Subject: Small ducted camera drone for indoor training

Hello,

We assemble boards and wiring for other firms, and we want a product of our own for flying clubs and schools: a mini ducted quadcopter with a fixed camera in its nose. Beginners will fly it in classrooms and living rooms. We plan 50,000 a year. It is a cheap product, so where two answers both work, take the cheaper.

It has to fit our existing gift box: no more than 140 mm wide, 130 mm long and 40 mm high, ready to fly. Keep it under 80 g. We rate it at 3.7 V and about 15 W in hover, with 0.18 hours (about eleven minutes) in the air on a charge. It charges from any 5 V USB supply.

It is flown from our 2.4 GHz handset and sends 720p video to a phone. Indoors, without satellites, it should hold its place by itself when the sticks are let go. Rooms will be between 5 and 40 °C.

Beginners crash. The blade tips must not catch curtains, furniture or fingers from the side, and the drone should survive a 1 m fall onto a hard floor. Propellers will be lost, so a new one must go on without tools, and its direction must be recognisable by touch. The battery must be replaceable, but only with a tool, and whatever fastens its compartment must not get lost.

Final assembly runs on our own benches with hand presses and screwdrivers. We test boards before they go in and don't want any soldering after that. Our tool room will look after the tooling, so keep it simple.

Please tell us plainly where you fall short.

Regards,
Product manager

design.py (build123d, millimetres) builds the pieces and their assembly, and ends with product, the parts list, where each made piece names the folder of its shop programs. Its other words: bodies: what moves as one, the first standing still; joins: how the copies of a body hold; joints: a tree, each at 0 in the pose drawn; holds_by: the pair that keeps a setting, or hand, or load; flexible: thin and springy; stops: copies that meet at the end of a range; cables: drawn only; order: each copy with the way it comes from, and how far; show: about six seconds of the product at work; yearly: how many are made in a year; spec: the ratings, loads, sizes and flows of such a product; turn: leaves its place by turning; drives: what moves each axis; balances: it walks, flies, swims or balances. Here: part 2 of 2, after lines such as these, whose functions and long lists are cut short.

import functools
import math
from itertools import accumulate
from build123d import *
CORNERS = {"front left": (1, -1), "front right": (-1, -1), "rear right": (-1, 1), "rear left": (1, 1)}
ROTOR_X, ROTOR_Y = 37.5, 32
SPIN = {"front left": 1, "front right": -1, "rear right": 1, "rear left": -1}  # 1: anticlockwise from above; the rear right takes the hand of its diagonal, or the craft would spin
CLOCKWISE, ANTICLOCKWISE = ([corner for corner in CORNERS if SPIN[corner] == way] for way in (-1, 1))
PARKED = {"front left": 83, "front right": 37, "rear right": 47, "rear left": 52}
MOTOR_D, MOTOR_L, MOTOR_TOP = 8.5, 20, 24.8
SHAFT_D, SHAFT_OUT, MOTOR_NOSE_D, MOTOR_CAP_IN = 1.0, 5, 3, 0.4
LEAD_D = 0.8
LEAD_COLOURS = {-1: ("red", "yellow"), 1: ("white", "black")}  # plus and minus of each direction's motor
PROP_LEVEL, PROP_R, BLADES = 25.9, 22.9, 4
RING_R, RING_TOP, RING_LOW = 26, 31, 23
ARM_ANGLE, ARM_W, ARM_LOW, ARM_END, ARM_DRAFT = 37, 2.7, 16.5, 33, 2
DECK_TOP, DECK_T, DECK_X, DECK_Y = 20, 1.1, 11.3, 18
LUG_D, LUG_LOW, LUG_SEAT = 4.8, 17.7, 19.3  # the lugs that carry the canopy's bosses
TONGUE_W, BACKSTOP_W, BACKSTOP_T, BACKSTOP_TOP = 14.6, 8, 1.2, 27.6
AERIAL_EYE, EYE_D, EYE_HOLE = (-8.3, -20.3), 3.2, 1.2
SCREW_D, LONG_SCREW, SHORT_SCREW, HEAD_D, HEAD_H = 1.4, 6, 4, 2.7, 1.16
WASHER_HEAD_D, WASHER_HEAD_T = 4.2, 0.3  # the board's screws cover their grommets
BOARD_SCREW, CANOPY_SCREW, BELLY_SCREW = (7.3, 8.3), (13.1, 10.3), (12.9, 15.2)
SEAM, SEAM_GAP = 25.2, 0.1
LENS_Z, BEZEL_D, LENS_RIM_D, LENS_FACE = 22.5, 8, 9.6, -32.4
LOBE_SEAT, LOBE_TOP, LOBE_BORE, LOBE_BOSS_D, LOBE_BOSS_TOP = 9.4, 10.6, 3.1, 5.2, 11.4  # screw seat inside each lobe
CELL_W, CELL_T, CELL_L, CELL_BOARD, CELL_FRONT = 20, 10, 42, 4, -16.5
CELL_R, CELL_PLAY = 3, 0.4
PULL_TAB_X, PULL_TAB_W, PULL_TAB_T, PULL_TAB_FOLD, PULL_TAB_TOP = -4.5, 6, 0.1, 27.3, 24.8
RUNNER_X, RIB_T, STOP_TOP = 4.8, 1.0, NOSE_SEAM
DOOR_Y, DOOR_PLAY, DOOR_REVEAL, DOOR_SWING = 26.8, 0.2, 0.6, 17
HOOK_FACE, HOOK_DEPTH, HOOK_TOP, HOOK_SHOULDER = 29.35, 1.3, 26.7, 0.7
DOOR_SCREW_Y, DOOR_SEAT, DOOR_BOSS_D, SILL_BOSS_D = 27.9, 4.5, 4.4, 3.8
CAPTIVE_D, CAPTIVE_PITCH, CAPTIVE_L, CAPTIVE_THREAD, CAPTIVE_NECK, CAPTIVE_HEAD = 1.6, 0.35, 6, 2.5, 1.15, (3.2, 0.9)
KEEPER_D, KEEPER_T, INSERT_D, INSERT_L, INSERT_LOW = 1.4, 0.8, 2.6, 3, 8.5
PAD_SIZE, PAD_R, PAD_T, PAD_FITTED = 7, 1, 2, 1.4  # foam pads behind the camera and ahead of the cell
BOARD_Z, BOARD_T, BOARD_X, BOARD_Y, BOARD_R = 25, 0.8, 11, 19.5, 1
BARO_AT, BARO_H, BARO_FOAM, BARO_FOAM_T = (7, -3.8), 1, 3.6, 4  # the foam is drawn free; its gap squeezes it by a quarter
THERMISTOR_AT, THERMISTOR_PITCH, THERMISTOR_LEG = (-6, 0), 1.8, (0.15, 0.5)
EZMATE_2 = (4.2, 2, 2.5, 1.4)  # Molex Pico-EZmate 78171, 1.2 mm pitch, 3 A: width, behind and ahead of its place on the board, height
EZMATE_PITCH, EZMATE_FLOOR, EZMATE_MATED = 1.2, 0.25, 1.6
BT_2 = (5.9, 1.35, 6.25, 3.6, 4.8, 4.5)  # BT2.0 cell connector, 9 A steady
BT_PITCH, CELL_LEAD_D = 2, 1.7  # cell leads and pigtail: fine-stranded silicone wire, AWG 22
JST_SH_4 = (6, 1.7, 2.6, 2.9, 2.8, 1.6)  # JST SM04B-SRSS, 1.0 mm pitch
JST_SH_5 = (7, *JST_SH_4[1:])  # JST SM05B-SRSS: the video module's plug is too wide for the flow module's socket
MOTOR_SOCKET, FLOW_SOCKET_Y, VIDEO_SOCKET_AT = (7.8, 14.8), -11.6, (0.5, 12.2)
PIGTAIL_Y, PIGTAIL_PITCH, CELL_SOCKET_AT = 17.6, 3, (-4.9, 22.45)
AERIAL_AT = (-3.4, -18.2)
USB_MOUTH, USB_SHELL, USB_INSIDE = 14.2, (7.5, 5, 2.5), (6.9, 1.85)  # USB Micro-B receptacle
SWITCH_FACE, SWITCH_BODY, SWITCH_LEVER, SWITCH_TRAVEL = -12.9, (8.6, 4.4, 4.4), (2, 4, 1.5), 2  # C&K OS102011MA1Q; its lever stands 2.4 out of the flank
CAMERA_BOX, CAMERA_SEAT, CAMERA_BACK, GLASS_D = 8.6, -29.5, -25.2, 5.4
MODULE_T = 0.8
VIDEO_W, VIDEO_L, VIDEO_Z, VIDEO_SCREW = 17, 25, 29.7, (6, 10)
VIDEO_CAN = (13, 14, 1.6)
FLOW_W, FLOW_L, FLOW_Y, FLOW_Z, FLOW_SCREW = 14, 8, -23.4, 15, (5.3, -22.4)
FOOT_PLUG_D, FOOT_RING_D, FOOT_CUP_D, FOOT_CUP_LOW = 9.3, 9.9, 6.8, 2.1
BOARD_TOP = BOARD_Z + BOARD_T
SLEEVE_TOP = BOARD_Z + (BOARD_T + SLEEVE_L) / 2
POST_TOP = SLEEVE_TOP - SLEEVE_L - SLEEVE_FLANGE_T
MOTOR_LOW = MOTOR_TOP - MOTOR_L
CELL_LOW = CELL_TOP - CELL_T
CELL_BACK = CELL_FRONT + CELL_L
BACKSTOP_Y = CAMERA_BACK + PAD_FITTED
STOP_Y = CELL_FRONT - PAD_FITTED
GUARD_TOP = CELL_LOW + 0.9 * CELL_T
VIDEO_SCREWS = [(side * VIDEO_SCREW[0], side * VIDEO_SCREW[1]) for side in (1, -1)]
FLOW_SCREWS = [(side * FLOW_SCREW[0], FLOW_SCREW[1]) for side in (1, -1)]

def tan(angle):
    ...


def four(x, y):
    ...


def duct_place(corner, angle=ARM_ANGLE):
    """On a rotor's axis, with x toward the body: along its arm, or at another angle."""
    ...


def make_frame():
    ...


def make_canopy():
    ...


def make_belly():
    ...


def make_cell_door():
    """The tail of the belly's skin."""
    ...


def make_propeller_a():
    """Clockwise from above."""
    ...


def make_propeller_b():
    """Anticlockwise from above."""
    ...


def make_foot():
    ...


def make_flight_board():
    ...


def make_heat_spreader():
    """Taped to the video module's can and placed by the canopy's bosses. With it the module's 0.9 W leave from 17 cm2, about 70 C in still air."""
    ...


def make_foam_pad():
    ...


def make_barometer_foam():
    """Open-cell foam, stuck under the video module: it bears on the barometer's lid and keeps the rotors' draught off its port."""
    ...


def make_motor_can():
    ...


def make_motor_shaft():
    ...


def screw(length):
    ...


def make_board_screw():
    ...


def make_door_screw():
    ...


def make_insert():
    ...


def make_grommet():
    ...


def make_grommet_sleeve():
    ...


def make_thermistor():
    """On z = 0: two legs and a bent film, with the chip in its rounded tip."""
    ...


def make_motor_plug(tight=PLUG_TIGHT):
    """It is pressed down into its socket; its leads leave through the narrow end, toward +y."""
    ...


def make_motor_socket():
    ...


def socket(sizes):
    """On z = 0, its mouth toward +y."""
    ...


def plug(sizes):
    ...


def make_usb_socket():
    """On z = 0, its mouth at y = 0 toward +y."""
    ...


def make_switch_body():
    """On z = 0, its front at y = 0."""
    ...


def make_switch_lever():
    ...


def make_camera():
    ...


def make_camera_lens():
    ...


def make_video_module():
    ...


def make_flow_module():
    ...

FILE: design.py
def make_cell():
    with BuildPart() as cell:
        Box(CELL_W, CELL_L - CELL_BOARD, CELL_T, align=(Align.CENTER, Align.MIN, Align.MIN))
        fillet(cell.edges().filter_by(Axis.Y), CELL_R)
        chamfer(cell.faces().sort_by(Axis.Y)[0].edges(), 0.4)
    return cell.part


def make_cell_guard():
    with BuildPart() as guard:
        with Locations((0, CELL_L - CELL_BOARD / 2, CELL_T / 2)):
            Box(CELL_W - 1.5, CELL_BOARD, 0.8 * CELL_T)
        fillet(guard.edges().filter_by(Axis.Y), 0.2 * CELL_T)
    return guard.part


def make_cell_tab():
    """The end of the cell's tape, folded up behind the door: the cell is drawn out by it."""
    with BuildPart() as tab:
        with BuildSketch(Plane.YZ):
            with Locations((PULL_TAB_FOLD, GUARD_TOP)):
                Rectangle(PULL_TAB_FOLD - CELL_BACK + CELL_BOARD - 0.5, PULL_TAB_T, align=(Align.MAX, Align.MIN))
                Rectangle(PULL_TAB_T, PULL_TAB_TOP - GUARD_TOP, align=(Align.MAX, Align.MIN))
        extrude(amount=PULL_TAB_W / 2, both=True)
    return tab.part


# ---------------------------------------------------------------- places and leads

def under_board(x, y, mouth):
    """A part that hangs under the flight board, its mouth turned from +y by that angle."""
    return Location((x, y, BOARD_Z), mouth) * Rot(0, 180, 0)


def from_below(x, y, z):
    return Location((x, y, z), (180, 0, 0))


def on_rotor(corner, z, turn=0):
    return Location(duct_place(corner).position + Vector(0, 0, z), turn)


MOTOR_SOCKETS = [Location((sx * MOTOR_SOCKET[0], sy * MOTOR_SOCKET[1], BOARD_TOP), -90 * sx) for sx, sy in CORNERS.values()]
CELL_SOCKET = Location((*CELL_SOCKET_AT, DECK_TOP), -90)
SIGNAL_SOCKET = Location((0, FLOW_SOCKET_Y, BOARD_TOP), 180)
VIDEO_SOCKET = Location((*VIDEO_SOCKET_AT, BOARD_TOP), 180)
SWITCH = under_board(SWITCH_FACE, 0, 90)


def cable(d, finish, points):
    """Each point is ((x, y, z), direction)."""
    return {"d": d, "finish": finish, "through": [["frame", [round(v, 2) for v in at], list(way)] for at, way in points]}


def motor_lead(corner, pole):
    """From the brush cap up the pod's slit, along the arm, through the belly's notch and round the deck to its plug. pole: 1 plus, -1 minus."""
    sx, sy = CORNERS[corner]
    cos, sin = math.cos(math.radians(ARM_ANGLE)), math.sin(math.radians(ARM_ANGLE))

    def turned(along, aside, z):
        return (round(sx * (aside * sin - along * cos), 3), round(-sy * (along * sin + aside * cos), 3), z)

    def at(along, aside, z, way):
        x, y, _ = turned(along, aside, z)
        return ((sx * ROTOR_X + x, sy * ROTOR_Y + y, z), turned(*way))

    apart, slit_r = pole * (LEAD_D / 2 + 0.05), MOTOR_D / 2 + 0.6
    start = [at(-0.2, pole * MOTOR_D / 5, MOTOR_LOW + MOTOR_CAP_IN, (0, 0, -1)), at(2.35, 2 * apart, FOOT_CUP_LOW + 0.7, (1, -pole * 0.25, 0)),
             at(slit_r, apart, MOTOR_LOW + 0.6, (0, 0, 1)), at(slit_r, apart, 11, (0, 0, 1))]
    if corner == "rear left":  # this pair hangs in a loop
        run = [at(7.8, apart, 14.3, (1, 0, 0)), at(12.5, 1.5, 10 + 2 * apart, (1, 0.3, -1.6)), at(18.5, 3, 7 + 1.4 * apart, (1, 0, 0)), at(23.2, 1.5, 10.8 + 2.4 * apart, (1, -0.5, 1.3))]
    else:  # the others lie in the arm's channel
        run = [at(slit_r + 0.3 - apart / 2, apart / 2, 15.3, (0.1, 0, 1)), at(7.8, 0, ARM_LOW + 1.1 + apart, (1, 0, 0)), at(19, 0, ARM_LOW + 1.1 + apart, (1, 0, 0)), at(23.5, 0, 15.4 + apart, (1, 0, -0.5))]
    plug = (sx * (MOTOR_SOCKET[0] + EZMATE_2[2]), sy * MOTOR_SOCKET[1] - sx * pole * EZMATE_PITCH / 2, BOARD_TOP + (EZMATE_FLOOR + EZMATE_MATED) / 2)
    inside = [at(26.6, 0.2 - apart, 14.4, (1, 0.35, 0.1)), at(28.7, 3.1 - apart, 17.4, (0.1, 0.2, 1)), at(28.8, 3.1 - apart, 20.2, (0.1, -0.1, 1)),
              ((sx * (14.4 - apart), plug[1] - sy * 1, 24), (-0.4 * sx, 0.25 * sy, 1)), (plug, (-sx, 0, 0))]
    return cable(LEAD_D, LEAD_COLOURS[SPIN[corner]][pole < 0] + " plastic", start + run + inside)


def cell_lead(pole):
    """From the cell's board round the shelf to its plug. pole: 1 plus, -1 minus."""
    x, y, z = CELL_SOCKET_AT[0] + BT_2[2] + BT_2[5], CELL_SOCKET_AT[1] + pole * BT_PITCH / 2, DECK_TOP + BT_2[3] / 2
    back, low = CELL_BACK + 1.2, GUARD_TOP - 1.3
    return cable(CELL_LEAD_D, "red rubber" if pole > 0 else "black rubber",
                 [((-2.3 - 1.3 * pole, CELL_BACK, low - 0.8 * pole), (1, 0.6, 0)), ((4.3 - 2.1 * pole, back, low - 0.1 - 2 * pole), (1, 0.2 * (pole - 1), 0.1)),
                  ((9.2 + 0.4 * pole, 24.6 + 1.3 * pole, 19.7 - 0.1 * pole), (-0.2, 0.2 * (pole - 4), 1)), ((x, y, z), MINUS_X)])


def pigtail(pole):
    """From the flight board in a loop under the tail to the cell's socket: 30 mm, so that the plugs are joined and parted outside."""
    x, y, z = CELL_SOCKET_AT[0] - BT_2[1], CELL_SOCKET_AT[1] + pole * BT_PITCH / 2, DECK_TOP + BT_2[3] / 2
    return cable(CELL_LEAD_D, "red rubber" if pole > 0 else "black rubber",
                 [((pole * PIGTAIL_PITCH / 2, PIGTAIL_Y, BOARD_TOP), ABOVE), ((pole - 0.2, 21.6, 31.3), (-0.2, 1, 0.3)), ((-6.1 + 0.3 * pole, 26.7 + 0.8 * pole, 30.8 - 0.4 * pole), (-1, 0, -0.3)),
                  ((-9.9 + 0.2 * pole, 23.7 + 0.9 * pole, 24.1 - 0.1 * pole), (0.4, -0.5, -1)), ((x, y, z), PLUS_X)])


def flow_lead():
    """Up through the deck and over the board's front edge."""
    plug_y, level = FLOW_SOCKET_Y - JST_SH_4[2] - JST_SH_4[5], BOARD_TOP + JST_SH_4[3] / 2
    return cable(0.6, "grey plastic", [((0, plug_y, level), AHEAD), ((0, -18.5, level), AHEAD), ((0, -21, 24.5), BELOW), ((0, -20.6, FLOW_Z + MODULE_T), BELOW)])


def video_lead():
    """Forward and back under the module: 50 mm, to plug it in while the canopy lies beside the frame."""
    plug_y, level = VIDEO_SOCKET_AT[1] - JST_SH_5[2] - JST_SH_5[5], VIDEO_Z - 1
    return cable(0.6, "grey plastic",
                 [((VIDEO_SOCKET_AT[0], plug_y, BOARD_TOP + JST_SH_5[3] / 2), AHEAD), ((-3, -4, level), AHEAD), ((-6.2, -7.2, level), MINUS_X), ((-9.4, -4, level), BEHIND),
                  ((-9.4, 13, level), BEHIND), ((-7, 15.4, level + 0.7), (1, 0, 0.2)), ((-4.6, VIDEO_L / 2, VIDEO_Z + MODULE_T / 2), AHEAD)])


def camera_ribbon():
    """36 mm, folded twice. It is latched to the video module on the bench, and lets the camera go into the canopy ahead of the module."""
    low, fold, top, front, rear = BACKSTOP_TOP + 0.6, 0.7, VIDEO_Z + MODULE_T + 0.5, -25.6, -17
    return cable(0.2, "#c8861e plastic",
                 [((0, CAMERA_BACK - 0.4, LENS_Z + CAMERA_BOX / 2), ABOVE), ((0, -24.2, low), BEHIND), ((0, rear, low), BEHIND), ((0, rear + fold, low + fold), ABOVE),
                  ((0, rear, low + 2 * fold), AHEAD), ((0, front, top - 2 * fold), AHEAD), ((0, front - fold, top - fold), ABOVE), ((0, front, top), BEHIND), ((0, 0.3 - VIDEO_L / 2, top), BEHIND)])


def radio_aerial():
    """31 mm for 2.4 GHz: through the deck's eye and across the chin, far from the video aerial and square to it. Its far end is free."""
    return cable(0.6, "black plastic",
                 [((*AERIAL_AT, BOARD_Z), BELOW), ((-5.8, -19.2, 22.6), (-1, -0.45, -0.2)), ((*AERIAL_EYE, DECK_TOP), BELOW), ((-8.3, -23.3, 16.9), AHEAD),
                  ((-7, -25.8, 16.7), (0.8, -1, 0)), ((-2.5, -28.4, 16.6), PLUS_X), ((6, -28.1, 16.6), (1, 0.15, 0))])


def video_aerial():
    """13 mm for 5 GHz, under the tail's roof. Its far end is free."""
    return cable(0.6, "white plastic", [((8, VIDEO_L / 2, VIDEO_Z + MODULE_T / 2), BEHIND), ((8, VIDEO_L / 2 + 13, VIDEO_Z + MODULE_T / 2), BEHIND)])


if __name__ == "__main__":
    frame, canopy, belly, door, foot, pad = make_frame(), make_canopy(), make_belly(), make_cell_door(), make_foot(), make_foam_pad()
    prop_a, prop_b, can, shaft, grommet = make_propeller_a(), make_propeller_b(), make_motor_can(), make_motor_shaft(), make_grommet()
    long_screw, short_screw, board_screw, sleeve = screw(LONG_SCREW), screw(SHORT_SCREW), make_board_screw(), make_grommet_sleeve()
    motor_socket, motor_plug = make_motor_socket(), make_motor_plug()
    assembly = Compound(children=[
        Location((0, 0, 0)) * frame,  # Frame-1
        Location((0, 0, 0)) * canopy,  # Canopy-1
        Location((0, 0, 0)) * belly,  # Belly shell-1
        Location((0, 0, 0)) * door,  # Cell door-1
        *[on_rotor(c, MOTOR_TOP) * can for c in CLOCKWISE],  # Motor can
        *[on_rotor(c, MOTOR_TOP) * shaft for c in CLOCKWISE],  # Motor shaft
        *[on_rotor(c, MOTOR_TOP) * can for c in ANTICLOCKWISE],  # Motor can B
        *[on_rotor(c, MOTOR_TOP) * shaft for c in ANTICLOCKWISE],  # Motor shaft B
        *[on_rotor(c, PROP_LEVEL, PARKED[c] - 45) * prop_a for c in CLOCKWISE],  # Propeller A
        *[on_rotor(c, PROP_LEVEL, PARKED[c] - 45) * prop_b for c in ANTICLOCKWISE],  # Propeller B
        *[duct_place(c) * foot for c in CORNERS],  # Foot
        Location((0, 0, BOARD_Z)) * make_flight_board(),  # Flight board-1
        *[Location((x, y, BOARD_Z)) * grommet for x, y in four(*BOARD_SCREW)],  # Grommet
        *[Location((x, y, POST_TOP)) * sleeve for x, y in four(*BOARD_SCREW)],  # Grommet sleeve
        *[place * motor_socket for place in MOTOR_SOCKETS],  # Motor socket
        *[place * motor_plug for place in MOTOR_SOCKETS],  # Motor plug
        CELL_SOCKET * socket(BT_2),  # Cell socket-1
        CELL_SOCKET * plug(BT_2),  # Cell plug-1
        SIGNAL_SOCKET * socket(JST_SH_4),  # Signal socket-1
        SIGNAL_SOCKET * plug(JST_SH_4),  # Signal plug-1
        VIDEO_SOCKET * socket(JST_SH_5),  # Video socket-1
        VIDEO_SOCKET * plug(JST_SH_5),  # Video plug-1
        under_board(USB_MOUTH, 0, -90) * make_usb_socket(),  # USB socket-1
        under_board(*THERMISTOR_AT, 0) * make_thermistor(),  # Thermistor-1
        SWITCH * make_switch_body(),  # Switch body-1
        SWITCH * Location((-SWITCH_TRAVEL / 2, 0, 0)) * make_switch_lever(),  # Switch lever-1
        Location((0, 0, LENS_Z)) * make_camera(),  # Camera-1
        Location((0, 0, LENS_Z)) * make_camera_lens(),  # Camera lens-1
        Location((0, 0, VIDEO_Z)) * make_video_module(),  # Video module-1
        Location((0, 0, VIDEO_Z + MODULE_T + VIDEO_CAN[2])) * make_heat_spreader(),  # Heat spreader-1
        Location((0, FLOW_Y, FLOW_Z)) * make_flow_module(),  # Flow module-1
        Location((0, CELL_FRONT, CELL_LOW)) * make_cell(),  # Cell-1
        Location((0, CELL_FRONT, CELL_LOW)) * make_cell_guard(),  # Cell guard-1
        Location((PULL_TAB_X, 0, 0)) * make_cell_tab(),  # Cell tab-1
        Location((0, BACKSTOP_Y, LENS_Z), (90, 0, 0)) * pad,  # Foam pad-1
        Location((0, STOP_Y, STOP_TOP - PAD_SIZE / 2 - SEAM_GAP), (-90, 0, 0)) * pad,  # Foam pad-2
        Location((*BARO_AT, (BOARD_TOP + BARO_H + VIDEO_Z - BARO_FOAM_T) / 2)) * make_barometer_foam(),  # Barometer foam-1
        *[Location((x, y, SLEEVE_TOP)) * board_screw for x, y in four(*BOARD_SCREW)],  # Board screw
        *[from_below(x, y, LUG_LOW) * long_screw for x, y in four(*CANOPY_SCREW)],  # Long screw
        *[from_below(x, y, LOBE_SEAT) * long_screw for x, y in four(*BELLY_SCREW)],  # Long screw
        Location((0, DOOR_SCREW_Y, INSERT_LOW + INSERT_L)) * make_insert(),  # Door insert-1
        from_below(0, DOOR_SCREW_Y, DOOR_SEAT) * make_door_screw(),  # Door screw-1
        *[from_below(x, y, VIDEO_Z) * short_screw for x, y in VIDEO_SCREWS],  # Short screw
        *[from_below(x, y, FLOW_Z) * short_screw for x, y in FLOW_SCREWS],  # Short screw
    ])


def copies(piece, first, last):
    return [f"{piece}-{n}" for n in range(first, last + 1)]


ROTORS = {**{c: (f"Motor can-{n}", f"Motor shaft-{n}", f"Propeller A-{n}") for n, c in enumerate(CLOCKWISE, 1)},
          **{c: (f"Motor can B-{n}", f"Motor shaft B-{n}", f"Propeller B-{n}") for n, c in enumerate(ANTICLOCKWISE, 1)}}
ORANGE = "#fa5a1e plastic"
MOTOR_A, MOTOR_B = (f"coreless motor 8.5 x 20, knurled shaft 1, 3.7 V, 46000 rpm, {way}, {' and '.join(LEAD_COLOURS[spin])} leads" for way, spin in (("clockwise", -1), ("anticlockwise", 1)))
CAMERA = "camera module 720p, 3.3 V, with 8 mm lens barrel and 36 mm flat cable"
CELL = "lithium polymer pouch cell 102040, 3.7 V, 0.8 Ah, 15C, with 12 A protection board, AWG 22 leads and pull tab"
POWER_SWITCH = "slide switch SPDT, 8.6 x 4.4, 2 mm travel, 4 mm side lever, 0.1 A, with detent"
ABOVE, BELOW, BEHIND, AHEAD, PLUS_X, MINUS_X = [0, 0, 1], [0, 0, -1], [0, 1, 0], [0, -1, 0], [1, 0, 0], [-1, 0, 0]

product = {
    "name": "Mini ducted quadcopter camera drone",
    "yearly": 50000,
    "pieces": {
        "Frame": {"folder": "frame", "material": "PP", "finish": "#1b1a1a plastic"},
        "Canopy": {"folder": "canopy", "material": "ABS", "finish": ORANGE},
        "Belly shell": {"folder": "belly_shell", "material": "ABS", "finish": ORANGE},
        "Cell door": {"folder": "cell_door", "material": "ABS", "finish": ORANGE},
        "Propeller A": {"folder": "propeller_a", "material": "PA6", "finish": "#393c44 plastic"},
        "Propeller B": {"folder": "propeller_b", "material": "PA6", "finish": "#393c44 plastic"},
        "Foot": {"folder": "foot", "material": "silicone", "finish": "black rubber"},
        "Foam pad": {"folder": "foam_pad", "material": "foam", "finish": "dark grey rubber"},
        "Barometer foam": {"folder": "barometer_foam", "material": "foam", "finish": "dark grey rubber"},
        "Flight board": {"folder": "flight_board", "material": "FR4", "finish": "green plastic"},
        "Heat spreader": {"folder": "heat_spreader", "material": "aluminium 1050-H14", "finish": "aluminium"},
        "Motor can": {"bought": MOTOR_A, "material": "steel, nickel plated", "finish": "nickel", "grams": 4.85},
        "Motor shaft": {"bought": MOTOR_A, "material": "stainless steel", "finish": "steel", "grams": 0.15},
        "Motor can B": {"bought": MOTOR_B, "material": "steel, nickel plated", "finish": "nickel", "grams": 4.85},
        "Motor shaft B": {"bought": MOTOR_B, "material": "stainless steel", "finish": "steel", "grams": 0.15},
        "Grommet": {"bought": "silicone damping grommet for a 2.8 mm hole, 0.8 mm board", "material": "silicone", "finish": "black rubber", "grams": 0.03},
        "Grommet sleeve": {"bought": "flanged spacer 2 x 1.5 x 2, flange 4.2 x 0.3", "material": "brass", "finish": "brass", "grams": 0.05},
        "Motor socket": {"bought": "board socket Pico-EZmate 1.2 mm, 2 pins, 3 A, top entry", "material": "PA6 with gilt brass pins", "finish": "white plastic", "grams": 0.04},
        "Motor plug": {"bought": "crimp plug Pico-EZmate 1.2 mm, 2 pins, 3 A, keyed", "material": "PA6", "finish": "white plastic", "grams": 0.03},
        "Cell socket": {"bought": "cable socket BT2.0, 9 A, 2 solid pins, on a 30 mm pigtail of AWG 22", "material": "PA6 with gilt brass pins", "finish": "white plastic", "grams": 0.2},
        "Cell plug": {"bought": "cable plug BT2.0, 9 A, 2 pins, keyed", "material": "PA6", "finish": "white plastic", "grams": 0.12},
        "Signal socket": {"bought": "board socket JST SH 1.0 mm, 4 pins, right angle", "material": "PA6 with tinned brass pins", "finish": "white plastic", "grams": 0.08},
        "Signal plug": {"bought": "crimp plug JST SH 1.0 mm, 4 pins, keyed", "material": "PA6", "finish": "white plastic", "grams": 0.04},
        "Video socket": {"bought": "board socket JST SH 1.0 mm, 5 pins, right angle", "material": "PA6 with tinned brass pins", "finish": "white plastic", "grams": 0.09},
        "Video plug": {"bought": "crimp plug JST SH 1.0 mm, 5 pins, keyed", "material": "PA6", "finish": "white plastic", "grams": 0.05},
        "USB socket": {"bought": "board socket USB Micro-B, 5 V", "material": "steel, black nickel plated", "finish": "blackened steel", "grams": 0.25},
        "Switch body": {"bought": POWER_SWITCH, "material": "steel, tinned", "finish": "steel", "grams": 0.37},
        "Switch lever": {"bought": POWER_SWITCH, "material": "PA6", "finish": "black plastic", "grams": 0.04},
        "Thermistor": {"bought": "film NTC thermistor 10k, 18 x 3.6 x 0.5, legs at 1.8 mm pitch", "material": "polyimide film over a bronze lead frame", "finish": "#c8861e plastic", "grams": 0.03, "flexible": True},
        "Camera": {"bought": CAMERA, "material": "ABS", "finish": "black plastic", "grams": 0.7},
        "Camera lens": {"bought": CAMERA, "material": "glass", "finish": "#20262c plastic", "grams": 0.05},
        "Video module": {"bought": "5 GHz Wi-Fi video module 720p, 3.7 V 0.9 W, serial, with wire aerial", "material": "FR4", "finish": "blue plastic", "grams": 2},
        "Flow module": {"bought": "optical-flow module with lens, 3 V 0.05 W, serial", "material": "FR4", "finish": "black plastic", "grams": 0.6},
        "Cell": {"bought": CELL, "material": "cell in aluminium foil", "finish": "aluminium", "grams": 15.5},
        "Cell guard": {"bought": CELL, "material": "polyimide tape over a board", "finish": "yellow", "grams": 0.7},
        "Cell tab": {"bought": CELL, "material": "PET", "finish": "yellow", "grams": 0.01, "flexible": True},
        "Board screw": {"bought": f"washer-head tapping screw {SCREW_D} x {LONG_SCREW}, head {WASHER_HEAD_D}", "material": "steel", "finish": "zinc steel", "grams": 0.13,
                        "threads": [{"male": True, "d": SCREW_D, "pitch": -0.63, "from": [0, 0, 0], "to": [0, 0, -LONG_SCREW]}]},
        "Door screw": {"bought": f"captive screw M{CAPTIVE_D} x {CAPTIVE_L}, necked, cross recess", "material": "steel", "finish": "zinc steel", "grams": 0.12,
                       "threads": [{"male": True, "d": CAPTIVE_D, "pitch": CAPTIVE_PITCH, "from": [0, 0, CAPTIVE_THREAD - CAPTIVE_L], "to": [0, 0, -CAPTIVE_L]}]},
        "Door insert": {"bought": f"INSERT M{CAPTIVE_D}x{INSERT_L}"},
        "Long screw": {"bought": f"TAPPING {SCREW_D}x{LONG_SCREW}"},
        "Short screw": {"bought": f"TAPPING {SCREW_D}x{SHORT_SCREW}"},
    },
    "bodies": {"frame": ["Frame-1"], **{f"{c} rotor": [shaft, prop] for c, (_, shaft, prop) in ROTORS.items()}, "switch lever": ["Switch lever-1"]},
    "joins": [
        *[[can, "Frame-1", "press"] for can, _, _ in ROTORS.values()],
        *[[foot, "Frame-1", "press"] for foot in copies("Foot", 1, 4)],  # its ring also sits behind the pod's bead
        *[[prop, shaft, "press"] for _, shaft, prop in ROTORS.values()],
        *[[part, "Flight board-1", "solder"] for part in (*copies("Motor socket", 1, 4), "Signal socket-1", "Video socket-1", "Thermistor-1", "USB socket-1", "Switch body-1")],
        *[[f"{kind} plug-{n}", f"{kind} socket-{n}", "press"] for kind, count in (("Motor", 4), ("Signal", 1), ("Video", 1), ("Cell", 1)) for n in range(1, count + 1)],
        ["Camera lens-1", "Camera-1", "glue"], ["Foam pad-1", "Camera-1", "glue"], ["Foam pad-2", "Belly shell-1", "glue"], ["Barometer foam-1", "Video module-1", "glue"],
        ["Heat spreader-1", "Video module-1", "glue"], ["Cell tab-1", "Cell guard-1", "glue"],
        ["Cell socket-1", "Frame-1", "rests"], ["Door insert-1", "Cell door-1", "press"], ["Cell door-1", "Belly shell-1", "snap"],
    ],
    "joints": [
        *[{"name": c, "type": "hinge", "on": "frame", "moves": f"{c} rotor", "at": list(on_rotor(c, MOTOR_TOP).position), "axis": ABOVE} for c in CORNERS],
        {"name": "power", "type": "slide", "on": "frame", "moves": "switch lever", "at": [SWITCH_FACE, 0, BOARD_Z - SWITCH_BODY[2] / 2], "axis": AHEAD,
         "range": [0, SWITCH_TRAVEL], "holds_by": ["Switch lever-1", "Switch body-1"]},
    ],
    "stops": [{"joint": "power", "at": end, "between": ["Switch lever-1", "Switch body-1"]} for end in (0, SWITCH_TRAVEL)],
    # Direct drive: 0.76 mN m an ampere, 0.35 ohm, 1.7 A rated. Hover takes 1.1 mN m, 1.6 A and 2.2 V at 19500 rpm. The controller limits each motor to 2.5 A:
    # 1.8 mN m at 25000 rpm and 28 g of thrust a rotor, 1.6 times the weight. That takes 3.0 V, which the sagging cell gives until it rests at 3.65 V.
    "drives": [{"joint": c, "by": [can, shaft], "rated": 0.0012, "peak": 0.0018, "speed": 25000 * 6} for c, (can, shaft, _) in ROTORS.items()],
    "balances": True,
    # Rails. VBAT: the cell, 3.0 to 4.2 V, 4.3 A in hover and 10 A in bursts, by AWG 22 leads and the BT2.0 pigtail on J1; it feeds the four motors, the video switch Q5, the red lamp and the slide switch.
    #        +3V3: regulator U4, 50 mA, behind the slide switch, which carries no motor current; it feeds controller, gyro, barometer, radio, current amplifier, flow module and status lamp.
    #        VIDEO: 0.25 A from VBAT through Q5, which conducts only while the controller holds it on: not when switched off, on USB, or two minutes after the rotors stop.
    #        VBUS: 5 V from the USB socket J8 to the charger U6: 0.28 A, only while the thermistor on the cell reads 3 to 43 C, and for six hours at most.
    # Motors front left, front right, rear right, rear left: low-side transistors Q1 to Q4 with flyback diodes, 2.5 A each, 3 A plugs J2 to J5.
    #        Clockwise motors (red plus, yellow minus) stand front right and rear left, anticlockwise ones (white plus, black minus) at the other two corners.
    # Current: shunt R13 in the cell's return and amplifier U7. The controller reads it in every switching period: it holds the cell under 10 A, well before the 12 A
    #        protection trips, and stops all four motors within 0.1 s when a blocked rotor draws more than its duty explains.
    # Flow module: four-core lead to the four-pin J6. Video module: four-core lead to the five-pin J7, its fifth way empty; it also brings the phone's commands. Each has a serial port of its own.
    # Stop: switch off, or a lost radio link, leaves the gates to their pull-downs; the cell's plug isolates everything.
    "cables": [
        *[motor_lead(c, pole) for c in CORNERS for pole in (1, -1)],
        *[lead(pole) for lead in (cell_lead, pigtail) for pole in (1, -1)],
        flow_lead(), video_lead(), camera_ribbon(), radio_aerial(), video_aerial(),
    ],

    # A plug has a step of its own, though it hangs on the lead of its motor, module, board or cell
    "order": [
        {"put": ["Frame-1"]},
        *[{"put": [can, shaft], "from": BELOW, "travel": 32} for can, shaft, _ in ROTORS.values()],
        {"put": copies("Foot", 1, 4), "from": BELOW, "travel": 8},
        {"put": ["Flow module-1"], "from": BELOW, "travel": 20},
        {"put": copies("Short screw", 3, 4), "from": BELOW, "travel": 20},
        {"group": "board", "steps": [
            {"put": ["Flight board-1"]},
            {"put": [*copies("Motor socket", 1, 4), "Signal socket-1", "Video socket-1"], "from": ABOVE, "travel": 8},
            {"put": ["USB socket-1", "Thermistor-1"], "from": BELOW, "travel": 8},
            {"put": ["Switch body-1", "Switch lever-1"], "from": BELOW, "travel": 8},
            {"put": copies("Grommet", 1, 4), "from": ABOVE, "travel": 8},
            {"put": copies("Grommet sleeve", 1, 4), "from": BELOW, "travel": 10}]},
        {"put": ["@board"], "from": ABOVE, "travel": 20},
        {"put": copies("Board screw", 1, 4), "from": ABOVE, "travel": 15},
        {"put": copies("Motor plug", 1, 4), "from": ABOVE, "travel": 10},
        {"put": ["Signal plug-1", "Video plug-1"], "path": [[0, -3, 0], [0, 0, 12]]},
        {"group": "top", "steps": [
            {"put": ["Canopy-1"]},
            {"put": ["Camera-1", "Camera lens-1"], "path": [[0, 6.5, 0], [0, 0, -20]]},
            {"put": ["Foam pad-1"], "path": [[0, 3, 0], [0, 0, -20]]},
            {"group": "video", "steps": [
                {"put": ["Video module-1"]},
                {"put": ["Heat spreader-1"], "from": ABOVE, "travel": 8},
                {"put": ["Barometer foam-1"], "from": BELOW, "travel": 8}]},
            {"put": ["@video"], "from": BELOW, "travel": 22},
            {"put": copies("Short screw", 1, 2), "from": BELOW, "travel": 22}]},
        {"put": ["@top"], "from": ABOVE, "travel": 25},
        {"put": copies("Long screw", 1, 4), "from": BELOW, "travel": 28},
        {"group": "bottom", "steps": [
            {"put": ["Belly shell-1"]},
            {"put": ["Foam pad-2"], "path": [[0, 3, 0], [0, 0, 20]]}]},
        {"put": ["@bottom"], "from": BELOW, "travel": 30},
        {"put": copies("Long screw", 5, 8), "from": BELOW, "travel": 18},
        {"put": ["Cell-1", "Cell guard-1", "Cell tab-1"], "from": BEHIND, "travel": 80},
        {"group": "cell plugs", "steps": [
            {"put": ["Cell socket-1"]},
            {"put": ["Cell plug-1"], "from": PLUS_X, "travel": 8}]},
        {"put": ["@cell plugs"], "from": BEHIND, "travel": 45},
        {"group": "door", "steps": [
            {"put": ["Cell door-1"]},
            {"put": ["Door insert-1"], "from": ABOVE, "travel": 18}]},
        {"put": ["@door"], "turn": {"at": [0, HOOK_FACE, SEAM], "axis": PLUS_X, "angle": DOOR_SWING}, "path": [[0, 3 * tan(DOOR_SWING), -3], [0, 40, 0]]},
        {"put": ["Door screw-1"], "from": BELOW, "travel": 15},
        {"put": [prop for _, _, prop in ROTORS.values()], "from": ABOVE, "travel": 15},
    ],
    "show": [
        {"move": {"power": SWITCH_TRAVEL}, "seconds": 0.5},
        {"light": True, "seconds": 0.3},
        *[{"move": {c: SPIN[c] * 360 * turned for c, turned in zip(CORNERS, turns)}, "seconds": 1.1, "steady": True}
          for turns in ((1, 1, 1, 1), (4, 4, 4, 4), (6, 6, 8, 8), (10, 8, 12, 10), (11, 9, 13, 11))],
    ],
    "spec": {"grams": 62, "size": [2 * (ROTOR_X + RING_R), 2 * (ROTOR_Y + RING_R), 35.5], "volts": 3.7, "watts": 15, "run_hours": 0.18},
}
